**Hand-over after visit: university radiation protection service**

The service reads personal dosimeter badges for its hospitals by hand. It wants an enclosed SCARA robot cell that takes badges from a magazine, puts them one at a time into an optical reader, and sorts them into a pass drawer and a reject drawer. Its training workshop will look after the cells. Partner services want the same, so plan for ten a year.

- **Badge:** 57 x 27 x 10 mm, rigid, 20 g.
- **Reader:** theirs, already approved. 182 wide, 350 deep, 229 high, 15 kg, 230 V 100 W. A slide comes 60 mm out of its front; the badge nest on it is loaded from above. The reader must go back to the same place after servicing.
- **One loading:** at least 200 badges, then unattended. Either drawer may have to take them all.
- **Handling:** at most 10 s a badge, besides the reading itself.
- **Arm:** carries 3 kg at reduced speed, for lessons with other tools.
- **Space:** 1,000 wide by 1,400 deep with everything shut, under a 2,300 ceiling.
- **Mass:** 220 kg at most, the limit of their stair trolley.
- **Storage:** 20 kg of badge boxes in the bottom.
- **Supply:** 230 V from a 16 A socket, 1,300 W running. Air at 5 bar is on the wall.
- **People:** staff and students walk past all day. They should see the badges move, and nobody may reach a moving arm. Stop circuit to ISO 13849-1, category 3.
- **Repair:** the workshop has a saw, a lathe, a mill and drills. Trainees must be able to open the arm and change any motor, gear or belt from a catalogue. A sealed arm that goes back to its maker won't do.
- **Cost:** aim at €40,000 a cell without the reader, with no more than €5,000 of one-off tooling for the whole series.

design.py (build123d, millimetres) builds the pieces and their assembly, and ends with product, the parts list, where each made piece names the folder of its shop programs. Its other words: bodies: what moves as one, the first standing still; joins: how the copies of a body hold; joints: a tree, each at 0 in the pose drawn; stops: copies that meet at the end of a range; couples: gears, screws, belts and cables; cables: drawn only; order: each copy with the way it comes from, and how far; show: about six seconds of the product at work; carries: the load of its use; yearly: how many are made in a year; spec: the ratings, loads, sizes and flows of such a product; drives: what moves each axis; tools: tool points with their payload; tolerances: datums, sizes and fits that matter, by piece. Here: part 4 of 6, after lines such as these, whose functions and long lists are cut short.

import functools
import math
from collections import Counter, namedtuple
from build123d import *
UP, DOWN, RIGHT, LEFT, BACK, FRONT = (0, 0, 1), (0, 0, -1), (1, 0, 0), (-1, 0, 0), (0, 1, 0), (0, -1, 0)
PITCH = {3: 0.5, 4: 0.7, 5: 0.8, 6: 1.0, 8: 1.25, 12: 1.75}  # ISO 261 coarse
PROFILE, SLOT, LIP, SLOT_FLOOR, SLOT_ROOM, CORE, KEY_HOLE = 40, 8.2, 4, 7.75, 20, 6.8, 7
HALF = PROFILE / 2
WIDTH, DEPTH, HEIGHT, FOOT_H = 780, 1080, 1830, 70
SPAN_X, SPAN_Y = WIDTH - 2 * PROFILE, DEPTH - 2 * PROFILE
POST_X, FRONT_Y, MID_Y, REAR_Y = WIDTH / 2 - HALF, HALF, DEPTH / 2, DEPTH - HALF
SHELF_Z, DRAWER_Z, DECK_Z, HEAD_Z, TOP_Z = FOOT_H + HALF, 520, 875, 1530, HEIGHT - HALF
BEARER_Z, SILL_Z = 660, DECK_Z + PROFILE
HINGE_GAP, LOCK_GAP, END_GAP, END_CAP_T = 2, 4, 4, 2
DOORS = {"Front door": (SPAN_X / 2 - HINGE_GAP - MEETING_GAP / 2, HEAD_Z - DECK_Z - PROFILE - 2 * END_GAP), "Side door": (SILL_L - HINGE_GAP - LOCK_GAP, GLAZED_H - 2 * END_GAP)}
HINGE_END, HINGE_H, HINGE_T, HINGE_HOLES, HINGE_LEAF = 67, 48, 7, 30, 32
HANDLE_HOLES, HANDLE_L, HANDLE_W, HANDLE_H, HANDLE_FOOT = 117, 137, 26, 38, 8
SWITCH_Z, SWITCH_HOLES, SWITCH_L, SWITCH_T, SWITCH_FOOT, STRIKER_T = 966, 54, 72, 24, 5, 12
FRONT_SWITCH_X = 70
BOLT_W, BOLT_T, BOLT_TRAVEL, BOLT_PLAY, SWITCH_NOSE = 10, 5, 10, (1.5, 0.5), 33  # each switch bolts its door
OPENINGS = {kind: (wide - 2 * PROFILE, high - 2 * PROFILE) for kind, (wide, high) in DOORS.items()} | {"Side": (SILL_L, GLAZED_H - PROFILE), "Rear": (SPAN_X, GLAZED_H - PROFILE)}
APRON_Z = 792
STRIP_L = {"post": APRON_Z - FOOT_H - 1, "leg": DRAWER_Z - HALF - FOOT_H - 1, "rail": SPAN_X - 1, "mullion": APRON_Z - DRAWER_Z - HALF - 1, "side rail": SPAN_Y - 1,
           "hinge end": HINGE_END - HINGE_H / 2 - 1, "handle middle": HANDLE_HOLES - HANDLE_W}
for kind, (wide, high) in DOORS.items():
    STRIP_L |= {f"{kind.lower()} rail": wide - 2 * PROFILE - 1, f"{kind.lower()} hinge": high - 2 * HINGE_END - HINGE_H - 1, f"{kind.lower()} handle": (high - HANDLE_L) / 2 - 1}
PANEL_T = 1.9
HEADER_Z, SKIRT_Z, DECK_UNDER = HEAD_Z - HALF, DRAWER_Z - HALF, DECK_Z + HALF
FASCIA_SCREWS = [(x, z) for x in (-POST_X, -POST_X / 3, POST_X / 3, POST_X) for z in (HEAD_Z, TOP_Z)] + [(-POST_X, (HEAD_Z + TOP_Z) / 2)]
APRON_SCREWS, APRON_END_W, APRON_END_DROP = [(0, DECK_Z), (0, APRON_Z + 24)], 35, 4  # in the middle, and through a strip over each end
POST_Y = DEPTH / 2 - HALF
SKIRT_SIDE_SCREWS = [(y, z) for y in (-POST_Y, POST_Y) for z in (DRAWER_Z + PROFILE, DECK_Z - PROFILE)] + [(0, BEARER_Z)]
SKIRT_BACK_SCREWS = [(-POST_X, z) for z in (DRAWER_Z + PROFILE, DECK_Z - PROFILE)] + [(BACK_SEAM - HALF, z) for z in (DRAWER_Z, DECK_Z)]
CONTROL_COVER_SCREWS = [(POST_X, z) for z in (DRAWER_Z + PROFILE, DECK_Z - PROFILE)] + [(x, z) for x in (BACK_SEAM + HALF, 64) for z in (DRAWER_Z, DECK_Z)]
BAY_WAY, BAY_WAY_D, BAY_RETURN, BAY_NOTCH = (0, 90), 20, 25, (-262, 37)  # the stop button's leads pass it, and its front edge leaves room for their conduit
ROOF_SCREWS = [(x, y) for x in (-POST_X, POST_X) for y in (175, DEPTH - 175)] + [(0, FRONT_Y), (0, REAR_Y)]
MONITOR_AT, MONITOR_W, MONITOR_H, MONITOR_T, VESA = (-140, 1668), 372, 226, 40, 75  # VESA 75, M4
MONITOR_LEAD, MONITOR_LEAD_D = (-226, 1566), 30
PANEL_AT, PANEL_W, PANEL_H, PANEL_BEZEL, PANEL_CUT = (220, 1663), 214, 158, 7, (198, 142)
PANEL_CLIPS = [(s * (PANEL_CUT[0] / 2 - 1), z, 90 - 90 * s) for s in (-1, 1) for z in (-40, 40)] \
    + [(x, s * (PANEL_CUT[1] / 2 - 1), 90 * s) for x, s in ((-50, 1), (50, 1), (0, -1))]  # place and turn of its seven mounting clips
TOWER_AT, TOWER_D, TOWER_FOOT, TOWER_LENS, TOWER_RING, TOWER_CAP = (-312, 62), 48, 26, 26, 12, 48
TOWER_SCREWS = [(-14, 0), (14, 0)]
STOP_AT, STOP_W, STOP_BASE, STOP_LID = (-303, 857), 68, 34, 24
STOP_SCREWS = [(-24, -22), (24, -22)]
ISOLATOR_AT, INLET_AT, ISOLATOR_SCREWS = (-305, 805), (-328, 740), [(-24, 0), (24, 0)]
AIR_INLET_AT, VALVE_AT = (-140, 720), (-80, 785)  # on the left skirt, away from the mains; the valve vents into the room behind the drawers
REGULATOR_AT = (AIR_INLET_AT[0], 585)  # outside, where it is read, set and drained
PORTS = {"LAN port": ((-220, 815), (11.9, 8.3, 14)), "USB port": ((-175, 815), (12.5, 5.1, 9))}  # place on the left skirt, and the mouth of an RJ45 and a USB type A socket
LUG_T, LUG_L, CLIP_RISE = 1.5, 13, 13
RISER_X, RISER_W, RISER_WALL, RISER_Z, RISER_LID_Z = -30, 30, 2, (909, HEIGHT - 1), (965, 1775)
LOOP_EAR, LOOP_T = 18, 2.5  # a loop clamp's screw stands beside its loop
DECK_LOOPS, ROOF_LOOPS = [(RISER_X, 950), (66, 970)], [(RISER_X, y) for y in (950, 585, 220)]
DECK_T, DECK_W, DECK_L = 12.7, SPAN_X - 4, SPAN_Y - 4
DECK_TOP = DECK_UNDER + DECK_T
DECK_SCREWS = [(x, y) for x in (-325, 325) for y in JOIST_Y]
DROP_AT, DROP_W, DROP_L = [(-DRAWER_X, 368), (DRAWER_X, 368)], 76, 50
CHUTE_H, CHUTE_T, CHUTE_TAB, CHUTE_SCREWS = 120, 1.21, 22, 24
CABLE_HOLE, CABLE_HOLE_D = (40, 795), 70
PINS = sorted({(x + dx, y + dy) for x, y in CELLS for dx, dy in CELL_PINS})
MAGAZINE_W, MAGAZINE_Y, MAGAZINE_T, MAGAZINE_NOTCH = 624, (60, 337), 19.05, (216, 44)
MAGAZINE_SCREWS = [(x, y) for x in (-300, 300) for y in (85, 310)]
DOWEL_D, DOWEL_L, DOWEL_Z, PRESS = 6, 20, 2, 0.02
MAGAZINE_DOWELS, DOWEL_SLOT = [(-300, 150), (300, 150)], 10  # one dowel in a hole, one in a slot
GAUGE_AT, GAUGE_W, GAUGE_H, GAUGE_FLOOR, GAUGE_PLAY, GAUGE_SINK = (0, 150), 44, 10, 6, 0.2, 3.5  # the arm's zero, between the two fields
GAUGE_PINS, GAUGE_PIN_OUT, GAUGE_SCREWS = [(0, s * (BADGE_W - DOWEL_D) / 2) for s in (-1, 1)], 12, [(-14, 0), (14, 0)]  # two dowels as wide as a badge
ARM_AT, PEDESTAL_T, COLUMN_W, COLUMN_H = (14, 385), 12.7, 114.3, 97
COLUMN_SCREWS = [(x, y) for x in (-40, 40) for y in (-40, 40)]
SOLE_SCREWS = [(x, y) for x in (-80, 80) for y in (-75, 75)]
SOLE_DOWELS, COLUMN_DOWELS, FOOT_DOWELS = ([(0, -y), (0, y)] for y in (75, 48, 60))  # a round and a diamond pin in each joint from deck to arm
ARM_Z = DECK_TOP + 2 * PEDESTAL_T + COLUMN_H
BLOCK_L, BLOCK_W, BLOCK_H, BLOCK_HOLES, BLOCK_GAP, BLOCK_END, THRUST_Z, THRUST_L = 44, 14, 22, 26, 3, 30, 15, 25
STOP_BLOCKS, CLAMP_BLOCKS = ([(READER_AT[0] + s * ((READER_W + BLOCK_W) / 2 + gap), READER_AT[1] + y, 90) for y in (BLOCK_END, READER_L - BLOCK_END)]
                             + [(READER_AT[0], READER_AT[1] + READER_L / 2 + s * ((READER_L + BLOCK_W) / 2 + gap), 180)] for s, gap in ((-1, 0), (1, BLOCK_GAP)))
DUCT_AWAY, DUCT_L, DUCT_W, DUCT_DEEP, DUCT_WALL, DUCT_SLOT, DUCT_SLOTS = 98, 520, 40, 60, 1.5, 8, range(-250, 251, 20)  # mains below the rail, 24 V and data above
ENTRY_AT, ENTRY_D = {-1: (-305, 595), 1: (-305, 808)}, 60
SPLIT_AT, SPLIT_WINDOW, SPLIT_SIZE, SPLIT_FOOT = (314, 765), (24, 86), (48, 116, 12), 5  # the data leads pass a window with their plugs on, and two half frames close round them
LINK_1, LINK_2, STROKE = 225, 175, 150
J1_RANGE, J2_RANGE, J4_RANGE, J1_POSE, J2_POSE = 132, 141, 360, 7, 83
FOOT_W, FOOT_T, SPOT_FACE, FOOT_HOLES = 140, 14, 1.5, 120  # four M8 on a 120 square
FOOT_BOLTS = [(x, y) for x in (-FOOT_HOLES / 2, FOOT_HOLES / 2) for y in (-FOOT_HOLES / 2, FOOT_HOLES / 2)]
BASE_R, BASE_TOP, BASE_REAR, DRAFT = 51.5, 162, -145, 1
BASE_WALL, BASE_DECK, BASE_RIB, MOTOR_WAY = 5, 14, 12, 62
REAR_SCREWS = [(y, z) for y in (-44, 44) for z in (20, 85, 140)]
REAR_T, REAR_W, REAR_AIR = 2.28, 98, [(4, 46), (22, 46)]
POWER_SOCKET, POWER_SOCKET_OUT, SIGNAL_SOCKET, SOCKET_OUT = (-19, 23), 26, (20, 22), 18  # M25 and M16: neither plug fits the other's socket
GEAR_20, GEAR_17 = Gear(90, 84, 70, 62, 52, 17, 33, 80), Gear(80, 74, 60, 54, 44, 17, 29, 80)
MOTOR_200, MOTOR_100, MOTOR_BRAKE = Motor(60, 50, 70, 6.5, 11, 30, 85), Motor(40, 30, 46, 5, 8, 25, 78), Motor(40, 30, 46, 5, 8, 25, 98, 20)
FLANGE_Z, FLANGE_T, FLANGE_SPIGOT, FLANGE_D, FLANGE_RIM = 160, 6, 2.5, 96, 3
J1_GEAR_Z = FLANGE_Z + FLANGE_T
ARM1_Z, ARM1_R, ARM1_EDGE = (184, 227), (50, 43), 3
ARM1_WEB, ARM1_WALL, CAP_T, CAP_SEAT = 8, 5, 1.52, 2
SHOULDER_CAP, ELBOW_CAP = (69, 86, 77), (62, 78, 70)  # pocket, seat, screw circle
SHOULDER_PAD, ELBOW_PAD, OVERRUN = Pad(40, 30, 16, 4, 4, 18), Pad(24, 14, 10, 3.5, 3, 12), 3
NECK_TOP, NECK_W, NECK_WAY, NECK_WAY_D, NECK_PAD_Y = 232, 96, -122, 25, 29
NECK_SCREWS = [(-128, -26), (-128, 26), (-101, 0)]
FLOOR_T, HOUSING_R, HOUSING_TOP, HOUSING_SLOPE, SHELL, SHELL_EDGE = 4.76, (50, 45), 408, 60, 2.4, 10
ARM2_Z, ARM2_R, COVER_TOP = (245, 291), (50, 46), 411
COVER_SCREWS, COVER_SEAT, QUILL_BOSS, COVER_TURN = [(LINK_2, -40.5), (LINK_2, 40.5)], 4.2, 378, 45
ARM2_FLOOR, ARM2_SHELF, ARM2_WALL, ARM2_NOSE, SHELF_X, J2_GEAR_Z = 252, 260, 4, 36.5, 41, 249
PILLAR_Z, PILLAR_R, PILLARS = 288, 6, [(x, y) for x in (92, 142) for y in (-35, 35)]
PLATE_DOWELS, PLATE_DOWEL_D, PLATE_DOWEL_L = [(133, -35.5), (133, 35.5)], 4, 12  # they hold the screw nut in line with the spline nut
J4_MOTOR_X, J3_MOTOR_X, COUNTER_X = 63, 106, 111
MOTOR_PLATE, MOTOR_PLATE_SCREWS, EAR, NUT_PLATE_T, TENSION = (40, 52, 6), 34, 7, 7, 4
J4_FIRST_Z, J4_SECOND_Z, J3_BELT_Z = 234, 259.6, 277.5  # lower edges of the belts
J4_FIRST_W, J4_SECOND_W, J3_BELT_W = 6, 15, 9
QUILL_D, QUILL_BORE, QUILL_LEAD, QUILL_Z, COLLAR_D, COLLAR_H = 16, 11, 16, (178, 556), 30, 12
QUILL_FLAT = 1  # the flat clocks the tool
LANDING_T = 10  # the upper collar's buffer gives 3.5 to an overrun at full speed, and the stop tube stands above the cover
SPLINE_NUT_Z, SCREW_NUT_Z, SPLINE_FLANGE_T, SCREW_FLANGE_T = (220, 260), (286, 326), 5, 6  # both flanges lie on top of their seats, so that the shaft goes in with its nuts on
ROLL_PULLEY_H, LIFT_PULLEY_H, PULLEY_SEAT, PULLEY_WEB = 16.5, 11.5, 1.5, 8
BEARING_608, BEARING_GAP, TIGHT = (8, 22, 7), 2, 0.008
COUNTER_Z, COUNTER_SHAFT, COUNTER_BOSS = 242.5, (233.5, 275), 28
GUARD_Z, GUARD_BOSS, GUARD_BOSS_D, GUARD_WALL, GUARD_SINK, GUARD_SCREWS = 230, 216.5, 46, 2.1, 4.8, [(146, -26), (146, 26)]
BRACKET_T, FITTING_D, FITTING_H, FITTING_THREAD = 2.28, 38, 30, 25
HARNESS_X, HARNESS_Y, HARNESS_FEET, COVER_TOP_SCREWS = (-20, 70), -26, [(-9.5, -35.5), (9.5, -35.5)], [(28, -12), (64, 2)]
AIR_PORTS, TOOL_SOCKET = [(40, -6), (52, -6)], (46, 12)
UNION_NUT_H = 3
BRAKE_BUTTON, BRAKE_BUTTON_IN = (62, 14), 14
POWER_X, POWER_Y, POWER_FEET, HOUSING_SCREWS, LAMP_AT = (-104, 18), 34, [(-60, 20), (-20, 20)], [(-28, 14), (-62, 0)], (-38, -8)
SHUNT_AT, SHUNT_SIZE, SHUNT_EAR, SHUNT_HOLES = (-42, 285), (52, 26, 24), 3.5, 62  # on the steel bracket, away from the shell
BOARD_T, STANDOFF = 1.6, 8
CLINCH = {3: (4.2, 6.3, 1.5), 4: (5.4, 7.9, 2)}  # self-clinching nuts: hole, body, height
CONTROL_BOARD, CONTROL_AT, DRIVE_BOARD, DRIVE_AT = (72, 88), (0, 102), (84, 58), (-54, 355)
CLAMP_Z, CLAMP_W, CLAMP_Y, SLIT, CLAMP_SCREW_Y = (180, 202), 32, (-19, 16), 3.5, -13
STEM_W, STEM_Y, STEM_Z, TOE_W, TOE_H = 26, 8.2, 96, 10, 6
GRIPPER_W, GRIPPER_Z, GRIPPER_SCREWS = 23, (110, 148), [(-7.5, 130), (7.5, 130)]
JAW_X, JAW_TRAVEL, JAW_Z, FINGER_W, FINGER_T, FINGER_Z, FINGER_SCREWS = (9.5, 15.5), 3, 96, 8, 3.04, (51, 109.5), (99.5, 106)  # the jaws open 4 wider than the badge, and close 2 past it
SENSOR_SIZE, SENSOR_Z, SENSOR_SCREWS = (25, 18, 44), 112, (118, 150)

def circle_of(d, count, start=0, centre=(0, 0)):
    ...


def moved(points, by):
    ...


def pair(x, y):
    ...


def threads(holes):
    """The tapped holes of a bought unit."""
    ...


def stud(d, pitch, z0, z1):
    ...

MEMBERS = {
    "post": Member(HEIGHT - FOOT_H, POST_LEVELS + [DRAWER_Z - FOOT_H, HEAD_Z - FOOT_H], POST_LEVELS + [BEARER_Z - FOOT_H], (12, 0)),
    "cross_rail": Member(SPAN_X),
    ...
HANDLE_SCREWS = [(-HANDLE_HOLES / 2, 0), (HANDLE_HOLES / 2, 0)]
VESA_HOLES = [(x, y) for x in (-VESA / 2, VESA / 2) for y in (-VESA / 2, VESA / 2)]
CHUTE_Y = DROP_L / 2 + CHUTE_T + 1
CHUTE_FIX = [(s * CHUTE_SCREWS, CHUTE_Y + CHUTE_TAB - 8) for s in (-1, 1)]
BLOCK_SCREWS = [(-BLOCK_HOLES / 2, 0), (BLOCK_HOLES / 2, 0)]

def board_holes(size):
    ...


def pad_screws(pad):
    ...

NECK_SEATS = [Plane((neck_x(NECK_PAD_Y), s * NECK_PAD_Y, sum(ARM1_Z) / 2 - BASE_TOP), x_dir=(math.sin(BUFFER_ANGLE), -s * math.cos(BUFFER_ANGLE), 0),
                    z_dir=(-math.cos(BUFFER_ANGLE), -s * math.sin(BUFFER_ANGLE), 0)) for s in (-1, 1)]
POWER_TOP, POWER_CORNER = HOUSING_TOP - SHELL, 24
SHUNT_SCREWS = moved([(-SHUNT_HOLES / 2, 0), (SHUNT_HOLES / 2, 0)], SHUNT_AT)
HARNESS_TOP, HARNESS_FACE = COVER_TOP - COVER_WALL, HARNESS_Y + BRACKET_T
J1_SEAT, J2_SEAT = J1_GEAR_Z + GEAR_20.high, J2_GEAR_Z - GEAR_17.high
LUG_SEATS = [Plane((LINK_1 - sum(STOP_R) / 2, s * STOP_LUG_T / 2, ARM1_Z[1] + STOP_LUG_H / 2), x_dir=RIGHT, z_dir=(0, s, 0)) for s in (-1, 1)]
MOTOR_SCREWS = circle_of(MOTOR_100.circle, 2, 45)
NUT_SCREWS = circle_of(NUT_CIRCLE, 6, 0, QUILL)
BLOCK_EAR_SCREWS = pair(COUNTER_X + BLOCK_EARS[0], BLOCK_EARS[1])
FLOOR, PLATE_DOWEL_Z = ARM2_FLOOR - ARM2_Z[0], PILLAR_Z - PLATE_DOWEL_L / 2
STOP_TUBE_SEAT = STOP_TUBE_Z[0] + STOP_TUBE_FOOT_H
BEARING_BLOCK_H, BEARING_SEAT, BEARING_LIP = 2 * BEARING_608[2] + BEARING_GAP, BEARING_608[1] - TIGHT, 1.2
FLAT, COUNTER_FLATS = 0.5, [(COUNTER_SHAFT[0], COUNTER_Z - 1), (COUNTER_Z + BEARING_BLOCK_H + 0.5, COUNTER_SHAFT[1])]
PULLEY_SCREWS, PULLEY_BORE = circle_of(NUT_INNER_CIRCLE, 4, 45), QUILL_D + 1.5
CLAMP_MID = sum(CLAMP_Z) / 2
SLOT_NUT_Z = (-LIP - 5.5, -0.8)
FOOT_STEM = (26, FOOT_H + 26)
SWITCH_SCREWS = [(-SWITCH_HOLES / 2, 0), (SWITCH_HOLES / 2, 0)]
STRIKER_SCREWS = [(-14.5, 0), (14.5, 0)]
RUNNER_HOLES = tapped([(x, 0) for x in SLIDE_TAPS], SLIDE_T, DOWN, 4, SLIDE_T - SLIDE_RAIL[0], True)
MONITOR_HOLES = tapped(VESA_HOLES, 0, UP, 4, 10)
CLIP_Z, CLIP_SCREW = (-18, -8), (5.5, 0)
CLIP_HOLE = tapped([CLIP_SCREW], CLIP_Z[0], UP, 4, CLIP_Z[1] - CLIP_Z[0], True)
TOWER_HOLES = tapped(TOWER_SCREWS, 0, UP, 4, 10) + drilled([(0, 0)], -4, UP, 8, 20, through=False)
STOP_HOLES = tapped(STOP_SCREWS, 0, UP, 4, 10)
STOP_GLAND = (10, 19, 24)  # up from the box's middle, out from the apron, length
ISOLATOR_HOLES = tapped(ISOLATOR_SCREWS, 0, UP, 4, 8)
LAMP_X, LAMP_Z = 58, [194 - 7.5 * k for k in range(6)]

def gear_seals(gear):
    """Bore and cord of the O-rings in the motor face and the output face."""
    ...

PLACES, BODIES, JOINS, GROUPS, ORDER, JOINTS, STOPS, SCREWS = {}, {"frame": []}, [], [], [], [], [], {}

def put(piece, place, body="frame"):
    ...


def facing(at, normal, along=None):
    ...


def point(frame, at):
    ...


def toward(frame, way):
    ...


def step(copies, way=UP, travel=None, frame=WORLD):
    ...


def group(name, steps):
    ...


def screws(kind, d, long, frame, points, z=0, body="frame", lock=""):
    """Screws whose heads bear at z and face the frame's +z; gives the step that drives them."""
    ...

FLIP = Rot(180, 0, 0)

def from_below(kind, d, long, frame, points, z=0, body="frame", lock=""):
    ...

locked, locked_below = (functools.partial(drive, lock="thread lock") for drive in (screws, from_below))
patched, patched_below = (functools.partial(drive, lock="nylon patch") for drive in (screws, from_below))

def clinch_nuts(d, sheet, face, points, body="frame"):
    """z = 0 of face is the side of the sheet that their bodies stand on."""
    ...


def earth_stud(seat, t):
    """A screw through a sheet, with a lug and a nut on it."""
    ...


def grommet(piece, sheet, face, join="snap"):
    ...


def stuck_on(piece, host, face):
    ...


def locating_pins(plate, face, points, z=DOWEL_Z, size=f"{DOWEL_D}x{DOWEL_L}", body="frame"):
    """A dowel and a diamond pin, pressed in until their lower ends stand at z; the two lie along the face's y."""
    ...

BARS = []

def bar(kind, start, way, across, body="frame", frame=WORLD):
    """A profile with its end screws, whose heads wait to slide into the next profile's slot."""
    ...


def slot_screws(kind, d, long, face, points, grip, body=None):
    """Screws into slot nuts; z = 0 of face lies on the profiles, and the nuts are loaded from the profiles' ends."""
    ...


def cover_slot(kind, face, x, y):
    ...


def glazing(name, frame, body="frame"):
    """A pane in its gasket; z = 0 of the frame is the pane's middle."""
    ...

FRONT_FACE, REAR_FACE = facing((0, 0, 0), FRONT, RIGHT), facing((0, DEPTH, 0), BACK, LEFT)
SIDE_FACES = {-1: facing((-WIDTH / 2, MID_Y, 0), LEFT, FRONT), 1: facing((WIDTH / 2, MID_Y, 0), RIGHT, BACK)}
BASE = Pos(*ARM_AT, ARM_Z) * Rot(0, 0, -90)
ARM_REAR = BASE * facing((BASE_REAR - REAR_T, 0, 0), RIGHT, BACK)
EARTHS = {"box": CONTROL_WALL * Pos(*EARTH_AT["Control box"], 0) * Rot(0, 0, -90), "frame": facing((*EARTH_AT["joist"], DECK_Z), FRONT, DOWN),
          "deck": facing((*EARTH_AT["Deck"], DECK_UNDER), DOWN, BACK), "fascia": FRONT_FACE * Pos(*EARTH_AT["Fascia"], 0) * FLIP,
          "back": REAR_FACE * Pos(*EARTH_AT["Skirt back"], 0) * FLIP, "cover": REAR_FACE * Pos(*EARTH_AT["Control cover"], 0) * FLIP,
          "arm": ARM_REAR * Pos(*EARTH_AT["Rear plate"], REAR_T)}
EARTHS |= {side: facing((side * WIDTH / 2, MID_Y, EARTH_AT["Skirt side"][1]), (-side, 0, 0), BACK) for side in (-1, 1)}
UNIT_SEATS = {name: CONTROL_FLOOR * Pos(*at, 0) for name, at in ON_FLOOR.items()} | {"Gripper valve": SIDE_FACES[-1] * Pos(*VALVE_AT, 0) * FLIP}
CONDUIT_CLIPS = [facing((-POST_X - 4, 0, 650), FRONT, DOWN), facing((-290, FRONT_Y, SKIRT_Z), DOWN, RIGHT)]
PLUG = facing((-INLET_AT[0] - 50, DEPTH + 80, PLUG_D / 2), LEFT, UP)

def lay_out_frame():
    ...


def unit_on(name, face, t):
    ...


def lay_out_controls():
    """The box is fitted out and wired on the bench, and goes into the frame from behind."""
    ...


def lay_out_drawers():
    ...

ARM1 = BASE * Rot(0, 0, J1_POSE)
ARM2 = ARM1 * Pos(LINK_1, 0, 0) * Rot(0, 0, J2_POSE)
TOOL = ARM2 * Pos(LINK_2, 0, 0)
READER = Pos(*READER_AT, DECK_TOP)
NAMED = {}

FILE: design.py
def lay_out_deck():
    under, top = Pos(0, 0, DECK_UNDER), Pos(0, 0, DECK_TOP)
    deck = put("Deck", under)
    steps = [step(deck), grommet("Deck grommet", deck, top * Pos(*CABLE_HOLE, 0)), step(put("Earth lug", EARTHS["deck"]), DOWN, 10), screws("Button screw", 5, 10, EARTHS["deck"], [(0, 0)], LUG_T)]
    for x, y in DROP_AT:
        steps += [step(put("Drop chute", facing((x, y + CHUTE_Y, DECK_UNDER), FRONT, RIGHT)), DOWN, 20), from_below("Button screw", 4, 8, under, moved(CHUTE_FIX, (x, y)), -CHUTE_T)]
    for seat in (facing((*at, DECK_TOP), UP, FRONT) for at in DECK_LOOPS):
        steps += [step(put("Loop clamp", seat), UP, 20), screws("Button screw", 5, 12, seat, [(0, LOOP_EAR)], LOOP_T)]
    dowels = [put(f"Dowel {DOWEL_D}x{DOWEL_L}", under * Pos(*at, DOWEL_Z)) for at in MAGAZINE_DOWELS]
    JOINS.extend([dowel, deck, "press"] for dowel in dowels)
    sole, saddle = (BASE * Pos(0, 0, z) for z in (DECK_TOP - ARM_Z, -PEDESTAL_T))
    steps += [step(dowels, UP, 25), locating_pins(deck, sole * Pos(0, 0, -DECK_T), SOLE_DOWELS)]
    ORDER.extend([step(group("deck", steps), UP, 1200), slot_screws("Cap screw", 8, 22, under, DECK_SCREWS, DECK_T)])

    rails = facing((RISER_X, DEPTH - PROFILE, 0), FRONT, RIGHT)
    duct, lid = (put(name, Pos(RISER_X, DEPTH - PROFILE, 0) * Rot(0, 0, 180)) for name in ("Loom duct", "Loom duct lid"))
    JOINS.append([lid, duct, "snap"])
    ORDER.extend([step(duct, FRONT, 20), slot_screws("Button screw", 5, 12, rails, [(0, SILL_Z), (0, TOP_Z)], RISER_WALL) | {"travel": 45}, step(lid, FRONT, 20)])

    lower, upper = put("Pedestal sole", sole), put("Pedestal saddle", saddle)
    steps = [step(lower), locating_pins(lower, sole, COLUMN_DOWELS), step(put("Pedestal column", sole * Pos(0, 0, PEDESTAL_T)), UP, 20), from_below("Cap screw", 8, 20, sole, COLUMN_SCREWS, 8.5)]
    ORDER.extend([step(group("pedestal", steps), UP, 1000), screws("Cap screw", 8, 25, sole, SOLE_SCREWS, PEDESTAL_T)])
    steps = [step(upper), locating_pins(upper, saddle, FOOT_DOWELS), locating_pins(upper, BASE * FLIP, COLUMN_DOWELS)]
    ORDER.extend([step(group("saddle", steps), UP, 30), screws("Cap screw", 8, 20, saddle, COLUMN_SCREWS, PEDESTAL_T - 8.5)])

    plate = put("Magazine plate", top)
    pins = [put("Magazine pin", top * Pos(x, y, MAGAZINE_T)) for x, y in PINS]
    gauge = top * Pos(*GAUGE_AT, MAGAZINE_T)
    dowels = [put(f"Dowel {DOWEL_D}x{DOWEL_L}", gauge * Pos(*at, GAUGE_PIN_OUT - DOWEL_L)) for at in GAUGE_PINS]
    JOINS.extend([pin, plate, "press"] for pin in dowels + pins)
    steps = [step(plate), step(dowels, UP, 25), step(put("Setting gauge", gauge), UP, 20), screws("Button screw", 5, 14, gauge, GAUGE_SCREWS, GAUGE_H - GAUGE_SINK), step(pins, UP, 20)]
    ORDER.extend([step(group("magazine", steps), UP, 1000), screws("Cap screw", 6, 22, top, MAGAZINE_SCREWS, MAGAZINE_T - 6.5)])

    thrusts = []
    for x, y, turn in STOP_BLOCKS + CLAMP_BLOCKS:
        place = top * Pos(x, y, 0) * Rot(0, 0, turn)
        ORDER.extend([step(put("Reader block", place), UP, 20), screws("Cap screw", 5, 25, place, BLOCK_SCREWS, BLOCK_H - 6)])
        if (x, y, turn) in CLAMP_BLOCKS:
            back = place * facing((0, -BLOCK_W / 2, THRUST_Z), FRONT, RIGHT)
            thrust = screws("Set screw", 6, THRUST_L, back, [(0, 0)], THRUST_L - BLOCK_W - BLOCK_GAP)
            thrusts += [{"put": thrust["put"], "path": [toward(back, (0, 0, THRUST_L)), [0, 80, 0], [0, 0, 1000]]}, step(put("Lock nut", back), UP, 12, back)]
    reader, slide = put("Reader", READER), put("Reader slide", READER, "reader slide")
    lamps = [put("Reader lamp", READER * facing((LAMP_X, 0, z), FRONT)) for z in LAMP_Z]
    JOINS.append([reader, deck, "rests"])
    ORDER.extend([step([reader, slide, *lamps], UP, 1000), *thrusts])


def drive_unit(name, place, body, amplifier):
    """A servo's case, rotor, encoder and amplifier; the lift's has a brake too."""
    parts = [("motor", "rotor"), ("encoder", "encoder disc")] + [("brake", "brake disc")] * (name == "J3")
    return [put(f"{name} {part}", place, on) for both in parts for part, on in zip(both, (body, f"{name} rotor"))] + [put(f"{name} amplifier", place * amplifier, body)]


def gear_unit(name, gear, place, turn, fixed, output):
    """The rings of a strain wave gear, and its two O-rings."""
    (_, near), (_, far) = gear_seals(gear)
    return ([put(f"{name} flexspline", place, fixed), put(f"{name} crossed rollers", place, fixed), put(f"{name} circular spline", place * Rot(0, 0, turn), output)],
            put(f"{name} case O-ring", place * Pos(0, 0, 0.4 * near), fixed), put(f"{name} output O-ring", place * Pos(0, 0, gear.high - 0.4 * far), output))


def with_set_screw(piece, place, wide, body, way, travel):
    return [step(put(piece, place, body), way, travel, place), locked("Set screw", 3, 3, place * facing((4 - FLAT + 3, 0, wide / 2), RIGHT), [(0, 0)], 0, body) | {"travel": 30}]


def conduit_end(top, body):
    return [step(put("Conduit fitting", top, body), UP, 15), step(put("Conduit nut", top * Pos(0, 0, -BRACKET_T - 4), body), DOWN, 10)]


def union_nuts(top, points, body):
    """Lock nuts under a bracket's top."""
    return step([put("Union nut", top * Pos(x, y, -BRACKET_T - UNION_NUT_H) * Rot(0, 0, 30), body) for x, y in points], DOWN, 20)


def board_on(piece, size, sheet, face):
    """A board on four standoffs; z = 0 of face is the sheet's far side."""
    posts = [put("Standoff", face * Pos(x, y, 0)) for x, y in board_holes(size)]
    JOINS.extend([post, sheet, "press"] for post in posts)
    return [step(posts, DOWN, 12, face)], [step(put(piece, face * Pos(0, 0, STANDOFF)), UP, 10, face), locked("Button screw", 3, 6, face, board_holes(size), STANDOFF + BOARD_T)]


def lay_out_second_arm():
    # Each belt is a closed loop. While both its pulleys lie open it is hooked over the small one, and slid onto the large one, which has no flange
    body, roll, lift = "second arm", "spline nut", "screw nut"
    link = put("Second arm", ARM2, body)
    steps = [step(link), locating_pins(link, ARM2, PLATE_DOWELS, PLATE_DOWEL_Z, f"{PLATE_DOWEL_D}x{PLATE_DOWEL_L}", body)]
    motor = ARM2 * Pos(0, 0, ARM2_SHELF) * FLIP
    gear = ARM2 * Pos(0, 0, J2_GEAR_Z) * FLIP
    rings, case_seal, NAMED["J2 seal"] = gear_unit("J2", GEAR_17, gear, J2_POSE, body, "first arm")
    steps += [step(drive_unit("J2", motor, body, Pos(0, 0, -MOTOR_100.long) * FLIP), UP, 70), locked("Cap screw", 4, 10, ARM2, MOTOR_SCREWS, ARM2_SHELF + MOTOR_100.flange, body),
              step(group("J2 gear", [step([*rings, put("J2 wave generator", gear, "J2 rotor")]), step(case_seal, UP, 10)]), DOWN, 30),
              locked("Cap screw", 3, 25, gear, circle_of(GEAR_17.circle, 12), GEAR_17.ring, body), locked("Cap screw", 4, 12, gear, [(0, 0)], J2_REACH + 2, "J2 rotor") | {"travel": 30}]

    counter = ARM2 * Pos(COUNTER_X, 0, 0) * Rot(0, 0, 90)
    housing, shaft = put("Bearing block", ARM2 * Pos(COUNTER_X, 0, COUNTER_Z), body), put("Countershaft", counter, "countershaft")
    bearings = [[put("Bearing outer ring", counter * Pos(0, 0, z), body), put("Bearing inner ring", counter * Pos(0, 0, z), "countershaft")] for z in (COUNTER_Z + BEARING_608[2] + BEARING_GAP, COUNTER_Z)]
    JOINS.extend(join for outer, inner in bearings for join in ([outer, housing, "press"], [inner, shaft, "press"]))
    unit = [step(housing), step(group("countershaft bearings", [step(shaft), step(bearings[0], UP, 30), step(bearings[1], DOWN, 20)]), UP, 30),
            *with_set_screw("Pulley 20 teeth", counter * Pos(0, 0, J4_SECOND_Z), J4_SECOND_W, "countershaft", UP, 20)]
    steps += [step(group("countershaft", unit), UP, 65), locked("Cap screw", 4, 12, ARM2, BLOCK_EAR_SCREWS, COUNTER_Z + BEARING_BLOCK_H, body),
              *with_set_screw("Pulley 56 teeth", counter * Pos(0, 0, J4_FIRST_Z), J4_FIRST_W, "countershaft", DOWN, 15)]

    def belt_motor(name, x, z, motor, pulley, belt_z, wide, amplifier):
        plate, face = ARM2 * Pos(x, 0, z), ARM2 * Pos(x, 0, z + MOTOR_PLATE[2])
        unit = [step(put("Motor plate", plate, body)), step(drive_unit(name, face * FLIP, body, amplifier), UP, 30), locked("Cap screw", 4, 10, face, MOTOR_SCREWS, motor.flange, body),
                *with_set_screw(pulley, ARM2 * Pos(x, 0, belt_z), wide, f"{name} rotor", DOWN, 15)]
        return [step(group(f"{name} drive", unit), UP, 130), locked("Cap screw", 4, 12, face, pair(0, MOTOR_PLATE_SCREWS), 0, body)]

    steps += belt_motor("J4", J4_MOTOR_X, ARM2_FLOOR, MOTOR_100, "Pulley 18 teeth", J4_FIRST_Z, J4_FIRST_W, Pos(0, 0, -MOTOR_100.long) * FLIP)
    steps.append({"put": [put("Countershaft belt", ARM2 * Pos(0, 0, J4_FIRST_Z), body)], "in_place": "wound"})

    # The quill is built up on the bench. The screw nut never leaves it; the spline nut, whose balls are caged, slides on last with its pulley
    plate, pulley = ARM2 * Pos(0, 0, PILLAR_Z), TOOL * Pos(0, 0, SCREW_NUT_Z[0] + PULLEY_SEAT) * FLIP
    unit = [step([put("Quill", TOOL, "quill"), put("Screw nut housing", TOOL, body), put("Screw nut", TOOL, lift)]), step(put("Nut plate", plate, body), DOWN, 130),
            step(put("Stop tube", TOOL, body), UP, 260), locked("Cap screw", 4, 30, ARM2, NUT_SCREWS, STOP_TUBE_SEAT, body),
            step(put("Lift pulley", pulley, lift), DOWN, 120), locked("Cap screw", 3, 12, pulley, PULLEY_SCREWS, PULLEY_WEB, lift),
            *belt_motor("J3", J3_MOTOR_X, PILLAR_Z + NUT_PLATE_T, MOTOR_BRAKE, "Pulley 40 teeth", J3_BELT_Z, J3_BELT_W, facing((-MOTOR_100.side / 2, 0, -77), LEFT, BACK)),
            {"put": [put("Lift belt", ARM2 * Pos(0, 0, J3_BELT_Z), body)], "in_place": "wound"}]
    pulley = TOOL * Pos(0, 0, SPLINE_NUT_Z[1] - PULLEY_SEAT)
    spline = [step([put("Spline nut housing", TOOL, body), put("Spline nut", TOOL, roll)]), step(put("Roll pulley", pulley, roll), UP, 15),
              locked("Cap screw", 3, 12, pulley, PULLEY_SCREWS, PULLEY_WEB, roll) | {"travel": 30}]
    unit.append(step(group("spline nut with pulley", spline), DOWN, 110))

    # It goes in from above as one, through the slack roll belt, and comes out as one for a change of belts
    steps += [{"put": [put("Roll belt", ARM2 * Pos(0, 0, J4_SECOND_Z), body)], "in_place": "wound"}, step(group("lift drive", unit), UP, 190),
              locked("Cap screw", 4, 12, plate, PILLARS, NUT_PLATE_T - 4.2, body), locked_below("Cap screw", 4, 12, ARM2, NUT_SCREWS, ARM2_Z[0], body),
              step(put("Belt guard", ARM2, body), DOWN, 80), patched_below("Button screw", 4, 16, ARM2, GUARD_SCREWS, GUARD_Z + GUARD_SINK, body)]

    top = ARM2 * Pos(0, 0, HARNESS_TOP)
    bracket = put("Harness bracket", ARM2 * facing((0, HARNESS_FACE, 0), FRONT, RIGHT), body)
    unit = [step(bracket), clinch_nuts(3, bracket, top * Pos(0, 0, -BRACKET_T) * FLIP, [(x, -y) for x, y in COVER_TOP_SCREWS], body), *conduit_end(top, body),
            step([put("Air union", top * Pos(x, y, 0), body) for x, y in AIR_PORTS] + [put("Tool socket", top * Pos(*TOOL_SOCKET, 0), body), put("Brake button", top * Pos(*BRAKE_BUTTON, 0), body)], UP, 20),
            union_nuts(top, [*AIR_PORTS, TOOL_SOCKET, BRAKE_BUTTON], body)]
    steps += [step(group("harness bracket", unit), UP, 160), locked("Button screw", 3, 8, ARM2, HARNESS_FEET, ARM2_SHELF + BRACKET_T, body),
              step(put("Arm cover", ARM2 * Rot(0, 0, -COVER_TURN), body), UP, 280), patched("Cap screw", 3, 10, ARM2, COVER_SCREWS, ARM2_Z[1] + COVER_SEAT, body) | {"travel": 80},
              patched("Button screw", 3, 6, ARM2, COVER_TOP_SCREWS, COVER_TOP, body)]
    collars = [put("Stop collar", TOOL * Pos(0, 0, z), "quill") for z in (CLAMP_Z[1], QUILL_Z[1] - COLLAR_H)]
    buffers = [put(name, TOOL * Pos(0, 0, z), "quill") for name, z in (("Lift buffer", CLAMP_Z[1] + COLLAR_H), ("Landing buffer", QUILL_Z[1] - COLLAR_H - LANDING_T))]
    for collar, buffer, end, way in zip(collars, buffers, ("lower", "upper"), (-1, 1)):
        JOINS.extend([[collar, "Quill-1", "clamp"], [buffer, collar, "glue"]])
        steps.append(step(group(f"{end} stop", [step(collar), step(buffer, (0, 0, -way), 10)]), (0, 0, way), 45))
    for mouth in (TOOL * Pos(0, 0, QUILL_Z[0]) * FLIP, TOOL * Pos(0, 0, QUILL_Z[1])):
        bush = put("Quill bush", mouth, "quill")
        JOINS.append([bush, "Quill-1", "press"])
        steps.append(step(bush, UP, 15, mouth))
    return group(body, steps)


J1_REACH, J2_REACH = MOTOR_200.out - FLANGE_T, MOTOR_100.out - (ARM2_SHELF - J2_GEAR_Z)


def lay_out_tool():
    adapter = put("Tool adapter", TOOL, "quill")
    jaws = [put(name.capitalize(), TOOL * Rot(0, 0, turn), name) for turn, name in ((0, "right jaw"), (180, "left jaw"))]
    front, rear = TOOL * facing((0, -STEM_Y, 0), FRONT, RIGHT), TOOL * facing((0, CLAMP_Y[1] + SENSOR_SIZE[1], 0), BACK, LEFT)
    steps = [step(adapter), step([put("Gripper", TOOL, "quill"), put("Gripper pinion", TOOL, "pinion"), *jaws], FRONT, 40, TOOL), locked("Cap screw", 3, 22, front, GRIPPER_SCREWS, 0, "quill"),
             step(put("Height sensor", TOOL, "quill"), BACK, 20, TOOL), locked("Button screw", 3, 25, rear, [(0, z) for z in SENSOR_SCREWS], 0, "quill"),
             step([put(f"Plunger {part}", TOOL, "quill") for part in ("body", "rod", "pad")], DOWN, 15)]
    for turn, name in ((0, "right jaw"), (180, "left jaw")):
        face = TOOL * Rot(0, 0, turn) * facing((JAW_X[1], 0, 0), RIGHT, BACK)
        steps += [step(put("Finger", face, name), UP, 10, face), locked("Button screw", 3, 8, face, [(0, z) for z in FINGER_SCREWS], FINGER_T, name)]
    JOINS.append([adapter, "Quill-1", "clamp"])
    return [step(group("tool", steps), DOWN, 30), locked("Set screw", 4, 8, TOOL * facing((0, QUILL_D / 2 - QUILL_FLAT, CLAMP_MID), BACK), [(0, 0)], 8, "quill"),
            locked("Cap screw", 4, 25, TOOL * facing((CLAMP_W / 2 - 4.5, 0, 0), RIGHT, BACK), [(CLAMP_SCREW_Y, CLAMP_MID)], 0, "quill") | {"travel": 40}]


def buffers(piece, pad, long, frame, seats, body="frame"):
    faces = [frame * Location(seat) for seat in seats]
    return [entry for face in faces for entry in (step(put(piece, face, body), UP, 10, face), locked("Button screw", pad.screw, long, face, pad_screws(pad), pad.seat, body) | {"travel": 25})]


def lay_out_arm():
    link, neck = "first arm", BASE * Pos(0, 0, BASE_TOP)
    steps = [step(put("Arm base", BASE)), step(put("Neck", neck), UP, 20), locked_below("Cap screw", 5, 25, BASE, NECK_SCREWS, BASE_TOP - BASE_DECK),
             *buffers("Shoulder buffer", SHOULDER_PAD, 10, neck, NECK_SEATS)]

    flange, gear = BASE * Pos(0, 0, FLANGE_Z), BASE * Pos(0, 0, J1_GEAR_Z)
    rings, case_seal, output_seal = gear_unit("J1", GEAR_20, gear, J1_POSE, "frame", link)
    unit = [step(put("Motor flange", flange)), step(drive_unit("J1", flange, "frame", Pos(0, 0, -MOTOR_200.long) * FLIP) + [put("J1 shaft seal", flange)], DOWN, 40),
            locked_below("Cap screw", 4, 12, flange, circle_of(MOTOR_200.circle, 4, 45), -MOTOR_200.flange)]
    steps += [step(group("J1 drive", unit), UP, 180), step(case_seal, UP, 40), step([*rings, put("J1 wave generator", gear, "J1 rotor")], UP, 70),
              locked("Cap screw", 3, 30, gear, circle_of(GEAR_20.circle, 12), GEAR_20.ring), locked("Cap screw", 4, 12, gear, [(0, 0)], J1_REACH + 2, "J1 rotor") | {"travel": 25},
              step(output_seal, UP, 10), step(put("First arm", ARM1, link), UP, 60), locked("Cap screw", 3, 16, ARM1, circle_of(GEAR_20.inner_circle, 16), J1_SEAT + ARM1_WEB, link) | {"travel": 40},
              step(put("Shoulder cap", ARM1 * Pos(0, 0, ARM1_Z[1] - CAP_SEAT), link), UP, 10), locked("Button screw", 3, 6, ARM1, circle_of(SHOULDER_CAP[2], 3), ARM1_Z[1] - CAP_SEAT + CAP_T, link),
              *buffers("Elbow buffer", ELBOW_PAD, 8, ARM1, LUG_SEATS, link)]

    rear, outside = ARM_REAR, ARM_REAR * Rot(0, 180, 0)
    plate = put("Rear plate", rear)
    posts, board = board_on("Control board", CONTROL_BOARD, plate, rear * Pos(*CONTROL_AT, 0))
    ports = [("Power socket", "Conduit nut", POWER_SOCKET), ("Signal socket", "Socket nut", SIGNAL_SOCKET), *(("Air union", "Union nut", at) for at in REAR_AIR)]
    unit = [step(plate), *posts, *earth_stud(EARTHS["arm"], REAR_T), step([put(port, outside * Pos(-x, y, 0)) for port, _, (x, y) in ports], UP, 20, outside),
            step([put(lock, rear * Pos(*at, REAR_T)) for _, lock, at in ports], UP, 15, rear), *board]
    steps += [step(group("rear plate", unit), UP, 40, outside), locked("Button screw", 4, 8, outside, REAR_SCREWS)]

    web, floor, top = BASE * facing((0, POWER_Y, 0), FRONT, RIGHT), BASE * Pos(0, 0, NECK_TOP), BASE * Pos(0, 0, POWER_TOP)
    bracket = put("Power bracket", web)
    posts, board = board_on("Drive supply board", DRIVE_BOARD, bracket, web * Pos(*DRIVE_AT, 0))
    sheet, inside = put("Housing floor", floor), floor * Pos(0, 0, FLOOR_T)
    unit = [step(bracket), *posts, clinch_nuts(4, bracket, inside * Pos(0, 0, BRACKET_T), POWER_FEET), clinch_nuts(4, bracket, top * Pos(0, 0, -BRACKET_T) * FLIP, [(x, -y) for x, y in HOUSING_SCREWS]),
            clinch_nuts(4, bracket, web * FLIP, [(x, -z) for x, z in SHUNT_SCREWS]), step(sheet, DOWN, 10), locked_below("Button screw", 4, 10, floor, POWER_FEET), grommet("Cable bush", sheet, inside * Pos(NECK_WAY, 0, 0), "press"),
            *conduit_end(top, "frame"), step(put("Arm lamp", top * Pos(*LAMP_AT, 0)), UP, 10), union_nuts(top, [LAMP_AT], "frame")]
    steps += [step(group("power bracket", unit), UP, 20), locked("Cap screw", 5, 16, floor, NECK_SCREWS, FLOOR_T), *board,
              step(put("Shunt regulator", web * Pos(*SHUNT_AT, BRACKET_T)), UP, 80, web), locked("Cap screw", 4, 10, web, SHUNT_SCREWS, BRACKET_T + SHUNT_EAR),
              step(put("Upper housing", BASE), UP, 210), patched("Button screw", 4, 8, BASE, HOUSING_SCREWS, HOUSING_TOP)]

    second = lay_out_second_arm()
    elbow = ARM1 * Pos(LINK_1, 0, 0)
    steps += [step(NAMED["J2 seal"], UP, 15), step(second, UP, 380), locked_below("Cap screw", 3, 16, elbow, circle_of(GEAR_17.inner_circle, 16), J2_SEAT - ARM1_WEB, link) | {"travel": 50},
              step(put("Elbow cap", elbow * Pos(0, 0, ARM1_Z[0] + CAP_SEAT - CAP_T), link), DOWN, 10), locked_below("Button screw", 3, 6, elbow, circle_of(ELBOW_CAP[2], 3), ARM1_Z[0] + CAP_SEAT - CAP_T, link)]
    ORDER.extend([step(group("arm", steps), UP, 900), locked("Cap screw", 8, 25, BASE, FOOT_BOLTS, FOOT_T - SPOT_FACE), *lay_out_tool()])

def lay_out_door(name, kind, hinge_at, into, inward):
    """A door's x runs from its hinge post across the opening, and its y into the cabinet."""
    high, label = DOORS[kind][1], kind.lower()
    door_z = DECK_UNDER + END_GAP + high / 2
    frame = facing((*hinge_at, door_z), Vector(into).cross(Vector(inward)), into)
    up, (clear, _) = toward(frame, UP)[2], OPENINGS[kind]
    stile_x = [HINGE_GAP + HALF, HINGE_GAP + HALF + clear + PROFILE]
    rail_z, middle = high / 2 - HALF, sum(stile_x) / 2
    stiles = [bar(label.replace(" ", "_") + "_stile", (x, HALF, -high / 2), UP, RIGHT, name, frame) for x in stile_x]
    rails = [bar(label.replace(" ", "_") + "_rail", (HINGE_GAP + PROFILE, HALF, z), RIGHT, UP, name, frame).group for z in (-rail_z, rail_z)]
    face, inside = frame * facing((0, 0, 0), FRONT, RIGHT), frame * facing((0, PROFILE, 0), BACK, RIGHT)
    steps = [step([stile.group for stile in stiles]), step(rails[0], DOWN, 60, frame), step(glazing(kind, face * Pos(middle, 0, -HALF), name), UP, high, frame), step(rails[1], UP, 60, frame)]
    for end, out in ((FLIP, DOWN), (Pos(0, 0, high), UP)):
        caps = [put("End cap", stile.place * end, name) for stile in stiles]
        JOINS.extend([plug, stile.copy, "press"] for plug, stile in zip(caps, stiles))
        steps.append(step(caps, out, 15, frame))

    handle = face * Pos(stile_x[1], 0, 0) * Rot(0, 0, 90)
    steps += [step(cover_slot("handle middle", face, stile_x[1], 0), UP, 10, face), step(put("Handle", handle, name), UP, 10, face), slot_screws("Cap screw", 6, 16, handle, HANDLE_SCREWS, HANDLE_FOOT) | {"travel": 50}]
    if kind == "Front door":
        switch = inside * Pos(SPAN_X / 2 - FRONT_SWITCH_X, -up * (HEAD_Z - door_z), 0) * Rot(0, 0, 0 if up > 0 else 180)
        striker = switch * Pos(0, HEAD_Z - door_z - rail_z, 0)
    else:
        switch = inside * Pos(stile_x[1] + PROFILE + LOCK_GAP, up * (door_z - SWITCH_Z), 0) * Rot(0, 0, 90)
        striker = switch * Pos(0, PROFILE + LOCK_GAP, 0)
    lock = f"{name} lock"
    catch, bolt = [put("Door switch", switch), put("Switch actuator", striker, name)], put("Lock bolt", switch, lock)
    magnet = put("Catch magnet", switch)
    steps += [step(catch[1], UP, 10, inside), slot_screws("Button screw", 5, 16, striker, STRIKER_SCREWS, SWITCH_FOOT) | {"travel": 25}]
    ORDER.extend([step([catch[0], bolt, magnet], UP, 10, inside), slot_screws("Button screw", 5, 16, switch, SWITCH_SCREWS, SWITCH_FOOT) | {"travel": 40}])

    strips = [cover_slot(f"{label} rail", face, middle, z) for z in (-rail_z, rail_z)]
    for x in (-HALF, stile_x[0]):
        strips += [cover_slot(f"{label} hinge", face, x, 0)] + [cover_slot("hinge end", face, x, s * (high - STRIP_L["hinge end"] - 1) / 2) for s in (-1, 1)]
    strips += [cover_slot(f"{label} handle", face, stile_x[1], s * (high - STRIP_L[f"{label} handle"] - 1) / 2) for s in (-1, 1)]
    ORDER.append(step(group(name, steps), UP, 80, face) | {"aside": {bolt: toward(switch, (0, -BOLT_TRAVEL, 0))}})
    for z in (HINGE_END - high / 2, high / 2 - HINGE_END):
        pin = frame * Pos(HINGE_GAP / 2, -HINGE_T, z)
        leaves = [put("Hinge post leaf", pin), put("Hinge door leaf", pin, name)]
        ORDER.append(step(leaves, UP, 20, face))
        ORDER.extend(slot_screws("Countersunk screw", 6, 16, face, [(x, z + s * HINGE_HOLES / 2) for s in (-1, 1)], HINGE_T) for x in (-HALF, stile_x[0]))
    ORDER.append(step(strips, UP, 10, face))
    JOINTS.append({"name": name, "type": "hinge", "on": "frame", "moves": name, "at": point(frame, (HINGE_GAP / 2, -HINGE_T, 0)), "axis": toward(frame, DOWN), "range": [0, 180],
                   "after": {lock: BOLT_TRAVEL}, "holds_by": [magnet, catch[1]]})
    JOINTS.append(axis(lock, "frame", lock, switch, (0, SWITCH_NOSE, STRIKER_T / 2), [0, BOLT_TRAVEL], "slide", FRONT))
    STOPS.extend([{"joint": name, "at": 0, "between": catch}, {"joint": name, "at": 180, "between": leaves}, *({"joint": lock, "at": at, "between": [catch[0], bolt]} for at in (0, BOLT_TRAVEL))])
    DRIVES.append({"joint": lock, "by": [catch[0], bolt], "rated": 5, "peak": 10, "speed": 100, "brake": False})


def panel(piece, face, points, fitted=lambda copy, outside: [], travel=10, earth=None):
    """A panel is fitted out on the bench, then screwed to the frame."""
    copy = put(piece, face)
    extra = (earth_stud(EARTHS[earth], PANEL_T) if earth else []) + fitted(copy, face * Pos(0, 0, PANEL_T))
    ORDER.extend([step(group(copy.replace("-", " ").lower(), [step(copy), *extra]), UP, travel, face), slot_screws("Button screw", 5, 12, face, points, PANEL_T)])


def screens(fascia, outside):
    monitor, touch = outside * Pos(*MONITOR_AT, 0), outside * Pos(*PANEL_AT, 0)
    parts = [put("Touch panel" + part, touch) for part in ("", " keypad", " screen")]
    JOINS.extend([front, parts[0], "glue"] for front in parts[1:])
    steps = [grommet("Fascia grommet", fascia, outside * Pos(*MONITOR_LEAD, 0)), step([put("Monitor", monitor), put("Monitor screen", monitor)], FRONT, 10),
             from_below("Button screw", 4, 10, monitor, VESA_HOLES, -PANEL_T), step(parts, FRONT, 50)]
    for x, y, turn in PANEL_CLIPS:
        place = touch * Pos(x, y, 0) * Rot(0, 0, turn)
        clip = put("Panel clip", place)
        JOINS.append([clip, parts[0], "clamp"])  # it hooks into the case and is jacked tight by its screw
        steps += [step(clip, RIGHT, 8, place), from_below("Set screw", 4, 20, place, [CLIP_SCREW], -PANEL_T - 20)]
    return steps


def stop_box(apron, outside):
    box = outside * Pos(*STOP_AT, 0)
    parts = [put("Stop box", box), put("Stop box lid", box), put("Stop button", box * Pos(0, 0, STOP_BASE + STOP_LID)), put("Stop box gland", box * facing((-STOP_W / 2, *STOP_GLAND[:2]), LEFT))]
    return [step(parts, FRONT, 10), from_below("Button screw", 4, 10, box, STOP_SCREWS, -PANEL_T)]


def tower(roof, outside):
    foot, tier = outside * Pos(*TOWER_AT, 0), TOWER_LENS + TOWER_RING
    parts = [put("Tower foot", foot), *(put(name, foot * Pos(0, 0, TOWER_FOOT + k * tier)) for k, name in enumerate(("Tower lens", "Tower lens, amber", "Tower lens"))),
             *(put("Tower ring", foot * Pos(0, 0, TOWER_FOOT + TOWER_LENS + k * tier)) for k in range(2)), put("Tower buzzer", foot * Pos(0, 0, TOWER_FOOT + TOWER_LENS + 2 * tier))]
    steps = [step(parts, UP, 10), from_below("Button screw", 4, 10, foot, TOWER_SCREWS, -PANEL_T)]
    for seat in (facing((*at, HEIGHT), DOWN, BACK) for at in ROOF_LOOPS):
        steps += [from_below("Button screw", 5, 12, seat, [(0, LOOP_EAR)], -PANEL_T), step(put("Loop clamp", seat), DOWN, 20), step(put("Clamp nut", seat * Pos(0, LOOP_EAR, LOOP_T)), DOWN, 12)]
    return steps


def inlets(skirt, outside):
    switch = outside * Pos(*ISOLATOR_AT, 0)
    return [step(put("Isolator", switch), BACK, 60), from_below("Button screw", 4, 8, switch, ISOLATOR_SCREWS, -PANEL_T),
            step(put("Inlet gland", outside * Pos(*INLET_AT, 0)), BACK, 15), step(put("Socket nut", outside * Pos(*INLET_AT, -PANEL_T - 3)), FRONT, 15)]


def services(skirt, outside):
    fittings = [("Air inlet", AIR_INLET_AT, "Socket nut"), *((name, at, "Conduit nut") for name, (at, _) in PORTS.items())]
    return [*unit_on("Air regulator", outside * Pos(*REGULATOR_AT, 0), PANEL_T), *unit_on("Gripper valve", UNIT_SEATS["Gripper valve"], PANEL_T),
            step([put(name, outside * Pos(*at, 0)) for name, at, _ in fittings], LEFT, 30), step([put(lock, outside * Pos(*at, -PANEL_T) * FLIP) for _, at, lock in fittings], RIGHT, 30)]


def lay_out_apron():
    panel("Apron", FRONT_FACE, APRON_SCREWS, stop_box)
    for side in (-1, 1):
        post = FRONT_FACE * Pos(side * POST_X, 0, 0)
        strip = put("Apron end", post * Pos(0, 0, PANEL_T) if side > 0 else post * Pos(0, 0, 2 * PANEL_T) * Rot(0, 180, 0))
        ORDER.extend([step(strip, (side, 0, 0), PROFILE + 10), slot_screws("Button screw", 5, 14, post, APRON_SCREWS, 2 * PANEL_T)])


def lay_out_panels():
    panel("Fascia", FRONT_FACE, FASCIA_SCREWS, screens, 50, "fascia")
    panel("Skirt back", REAR_FACE, SKIRT_BACK_SCREWS, inlets, 60, "back")
    panel("Control cover", REAR_FACE, CONTROL_COVER_SCREWS, travel=15, earth="cover")
    panel("Service skirt", SIDE_FACES[-1], SKIRT_SIDE_SCREWS, services, 50, -1)
    panel("Skirt side", SIDE_FACES[1], SKIRT_SIDE_SCREWS, travel=15, earth=1)
    for face in SIDE_FACES.values():
        ORDER.append(step([cover_slot("side rail", face, 0, SHELF_Z)] + [cover_slot("leg", face, y, (FOOT_H + SKIRT_Z) / 2) for y in (-POST_Y, POST_Y)], UP, 10, face))
    strips = [cover_slot("post", FRONT_FACE, x, (FOOT_H + APRON_Z) / 2) for x in (-POST_X, POST_X)] + [cover_slot("rail", FRONT_FACE, 0, z) for z in (SHELF_Z, DRAWER_Z)]
    ORDER.append(step(strips + [cover_slot("mullion", FRONT_FACE, 0, (DRAWER_Z + HALF + APRON_Z) / 2)], FRONT, 20))
    ORDER.extend([stuck_on("Cable clip", host, face) for host, face in zip(("Post-1", "Drawer rail-1"), CONDUIT_CLIPS)] + [step(put("Mains plug", PLUG), UP, 50)])


def lay_out():
    lay_out_frame()
    lay_out_controls()
    lay_out_apron()
    lay_out_drawers()
    lay_out_deck()
    lay_out_arm()
    lay_out_panels()
    for side, name in ((-1, "left"), (1, "right")):
        lay_out_door(f"{name} side door", "Side door", (side * WIDTH / 2, DEPTH - PROFILE), FRONT, (-side, 0, 0))
    for side, name in ((-1, "left"), (1, "right")):
        lay_out_door(f"{name} door", "Front door", (side * SPAN_X / 2, 0), (-side, 0, 0), BACK)
    panel("Roof", Pos(0, 0, HEIGHT), ROOF_SCREWS, tower, 30)
    for host in BARS:
        if host.nuts:
            host.steps.append(step(host.nuts, UP, host.long + 20, host.place))


def copies(piece, shape):
    return [place * shape for place in PLACES[piece]]


# ================================================================ Pieces
WHITE, ARM_WHITE, BLACK, ANODISED = "#efeae2 paint", "#e6e6e8 paint", "black plastic", "anodised aluminium"
SHEET_AL, PLATE_AL, STEEL = "aluminium 5052-H32", "aluminium 6061-T6", "steel DC01"
PIECES = {}


def made(material, finish, *names):
    for name in names:
        PIECES[name] = {"folder": name.lower().replace(",", "").replace(" ", "_"), "material": material, "finish": finish}


def bought(what, material, *parts):
    """parts: (name, finish, grams) and, if it has any, its threads."""
    for name, finish, grams, *tapping in parts:
        PIECES[name] = {"bought": what, "material": material, "finish": finish, "grams": grams} | ({"threads": tapping[0]} if tapping else {})


def female(d, pitch, z0, z1):
    return [stud(d, pitch, z0, z1)[0] | {"male": False}]


made("aluminium 6063-T6", ANODISED, *(kind.replace("_", " ").capitalize() for kind in MEMBERS))
made("PVC", BLACK, *(f"Slot cover, {kind}" for kind in STRIP_L))
made("PC", "clear", *(f"{kind} pane" for kind in OPENINGS))
made(SHEET_AL, WHITE, "Fascia", "Apron", "Apron end", "Skirt side", "Skirt back", "Control cover", "Roof", "Shelf", "Drawer box", "Drawer end", "Drawer front", "Bay cover")
made(SHEET_AL, ARM_WHITE, "Shoulder cap", "Elbow cap", "Housing floor")
made("stainless steel 304", "stainless steel", "Foot plate", "Drop chute", "Finger")
made("stainless steel 303", "stainless steel", "Magazine pin", "Countershaft")
made(STEEL, "zinc steel", "Control box", "Rear plate", "Power bracket", "Harness bracket")
made(PLATE_AL, ANODISED, "Deck", "Magazine plate", "Pedestal sole", "Pedestal column", "Pedestal saddle", "Reader block", "Tool adapter", "Lift pulley", "Roll pulley")
made(PLATE_AL, "aluminium", "Motor flange", "Nut plate", "Motor plate", "Bearing block", "Stop tube")
made(PLATE_AL, ARM_WHITE, "First arm", "Second arm", "Neck")
made("aluminium A356", ARM_WHITE, "Arm base")
made("PETG", "#e6e6e8 plastic", "Arm cover", "Belt guard")
made("ABS V0", "#e6e6e8 plastic", "Upper housing")
made("FR4", "green", "Control board", "Drive supply board")
made(SHEET_AL, WHITE, "Service skirt")
made(PLATE_AL, ANODISED, "Setting gauge")
made("aluminium 6063-T6", ANODISED, "Loom duct")
made("PVC", "grey plastic", "Loom duct lid")

for kind, (wide, high) in OPENINGS.items():
    bought(f"glazing gasket for 8 mm slot and 5 mm pane, {2 * (wide + high):.0f} mm", "rubber EPDM", (f"{kind} gasket", "black rubber", round(0.06 * (wide + high))))
for d in (5, 6, 8):
    bought(f"slot nut M{d} for 8 mm slot", "steel", (f"Slot nut M{d}", "zinc steel", 10, female(d, PITCH[d], *SLOT_NUT_Z[::-1])))
PIECES |= {f"Clinch nut M{d}": {"bought": f"CLINCH M{d}"} for d in CLINCH}
PIECES |= {"Drawer nut": {"bought": "ISO4032 M4"}, "Earth nut": {"bought": "ISO4032 M5"}, "Clamp nut": {"bought": "ISO4032 M5"}, "Handle nut": {"bought": "ISO4032 M6"}, "Lock nut": {"bought": "ISO4032 M6"},
           "Foot nut": {"bought": "ISO4032 M12"}, "Standoff": {"bought": f"STANDOFF M3x{STANDOFF}"}, "Bearing inner ring": {"bought": "BEARING 608"}, "Bearing outer ring": {"bought": "BEARING 608"}}
for d, long, grams in ((DOWEL_D, DOWEL_L, 3.7), (PLATE_DOWEL_D, PLATE_DOWEL_L, 1)):
    PIECES[f"Dowel {d}x{long}"] = {"bought": f"ISO2338 {d}x{long}"}
    bought(f"diamond locating pin {d} m6 x {long}, hardened and ground", "bearing steel", (f"Diamond pin {d}x{long}", "steel", grams))
for name, pad, shore, grams in (("Shoulder", SHOULDER_PAD, 70, 35), ("Elbow", ELBOW_PAD, 80, 7)):
    bought(f"urethane buffer {pad.long} x {pad.high} x {pad.t}, {shore} Shore A, cast on a steel plate", "TPU", (f"{name} buffer", "black rubber", grams))
for name, gear in (("J1", GEAR_20), ("J2", GEAR_17)):
    for face, (bore, cord) in zip(("case", "output"), gear_seals(gear)):
        PIECES[f"{name} {face} O-ring"] = {"bought": f"ORING {bore}x{cord}"}
for name, hole, t in (("Deck", CABLE_HOLE_D, DECK_T), ("Fascia", MONITOR_LEAD_D, PANEL_T), ("Bay", BAY_WAY_D, PANEL_T)):
    bought(f"open grommet for a {hole} mm hole, grip {t}", "rubber EPDM", (f"{name} grommet", "black rubber", round(0.008 * hole * (t + 7), 1)))
bought(f"membrane cable entry for a {ENTRY_D} mm hole, 17 ways, with strain relief", "rubber EPDM", ("Cable entry", "black rubber", 12))
bought(f"split cable entry frame for a {SPLIT_WINDOW[0]} x {SPLIT_WINDOW[1]} window, six slit grommets with strain relief", "PA6", ("Split entry half", BLACK, 30))
bought(f"slotted wiring duct {DUCT_W} x {DUCT_DEEP} with lid, self-adhesive", "PVC", ("Wiring duct", "grey plastic", 180))
bought(f"push-in cable bush for a {NECK_WAY_D} mm hole", "rubber EPDM", ("Cable bush", "black rubber", 1.5))
bought("self-adhesive cable clip, 18 mm", "PA6", ("Cable clip", BLACK, 3.5))
bought("loop clamp for an 18 mm bundle, M5", "PA6", ("Loop clamp", BLACK, 2.3))
bought("end cap for 40 x 40 profile", "PA6", ("End cap", BLACK, 4))
bought(f"push-in bush for an {QUILL_BORE} mm bore", "TPU", ("Quill bush", "black rubber", 0.5))
bought("earth ring terminal M5 for 2.5 mm2, with toothed washer", "brass", ("Earth lug", "nickel", 1.6))
bought("earthed mains plug CEE 7/7, 250 V 16 A", "PVC", ("Mains plug", BLACK, 45))
bought("mounting clip of the touch panel", "aluminium", ("Panel clip", "aluminium", 2.7, threads(CLIP_HOLE)))
bought("fail-safe inductive switch 24 V, two channels, 5 mm on any metal", "PBT-GF30", ("Drawer sensor", BLACK, 25))
bought("push-in bulkhead union M16x1.5 for 8 mm tube", "brass", ("Air inlet", "nickel", 28, stud(16, 1.5, 0, -10)))
bought("lock nut M16x1.5", "brass", ("Socket nut", "nickel", 2.8, female(16, 1.5, 0, 3)))
bought("lock nut M8x0.75", "brass", ("Union nut", "nickel", 0.9, female(8, 0.75, 0, UNION_NUT_H)))
bought("lock nut M25x1.5", "brass", ("Conduit nut", "nickel", 8, female(FITTING_THREAD, 1.5, 0, 4)))
bought("levelling foot M12, 96 mm disc", "stainless steel", ("Levelling foot", "stainless steel", 380, stud(12, PITCH[12], *FOOT_STEM[::-1])))
bought("profile hinge 48 x 64, die-cast", "zinc", ("Hinge post leaf", "black paint", 60), ("Hinge door leaf", "black paint", 50))
bought("bridge handle, 117 mm centres", "PA6-GF30", ("Handle", "#2b2928 plastic", 55))
bought("guard-locking safety switch 24 V 4 W, two channels, bistable solenoid bolt holding 2500 N, with key release and a magnetic catch of 25 N", "zinc", ("Door switch", "black paint", 280), ("Lock bolt", "steel", 17))
bought(PIECES["Door switch"]["bought"], "magnet NdFeB", ("Catch magnet", "nickel", 3.4))
bought("coded actuator for guard-locking switch", "steel", ("Switch actuator", "black paint", 50))
bought("ball-bearing drawer slide 550 x 45 x 12.7, 400 travel, with hold-in detent", "steel", ("Slide channel", "zinc steel", 370), ("Slide runner", "zinc steel", 275, threads(RUNNER_HOLES)))
bought("15.6 inch touch monitor 230 V 10 W, VESA 75", "ABS", ("Monitor", "#1d1b1c plastic", 1100, threads(MONITOR_HOLES)), ("Monitor screen", "#2f6fc4 plastic", 300))
bought("7 inch touch panel with eight keys, 24 V 6 W", "PC-ABS", ("Touch panel", "#8d8788 plastic", 680), ("Touch panel keypad", "#8c9bb0 plastic", 20), ("Touch panel screen", "#77757a plastic", 16))
bought("signal tower 24 V 4 W, three tiers and buzzer", "PC", ("Tower foot", BLACK, 50, threads(TOWER_HOLES)), ("Tower lens", "white plastic", 30), ("Tower lens, amber", "#ffd21e plastic", 30),
       ("Tower ring", BLACK, 10), ("Tower buzzer", BLACK, 50))
bought("emergency stop button in box, two NC contacts, 24 V", "PC", ("Stop box", "#dcd8d0 plastic", 80, threads(STOP_HOLES)), ("Stop box lid", BLACK, 50), ("Stop button", "#e02a1a plastic", 50), ("Stop box gland", BLACK, 15))
bought("main switch 230 V 20 A, two poles", "PA6-GF30 V0", ("Isolator", "#c0281e plastic", 120, threads(ISOLATOR_HOLES)))
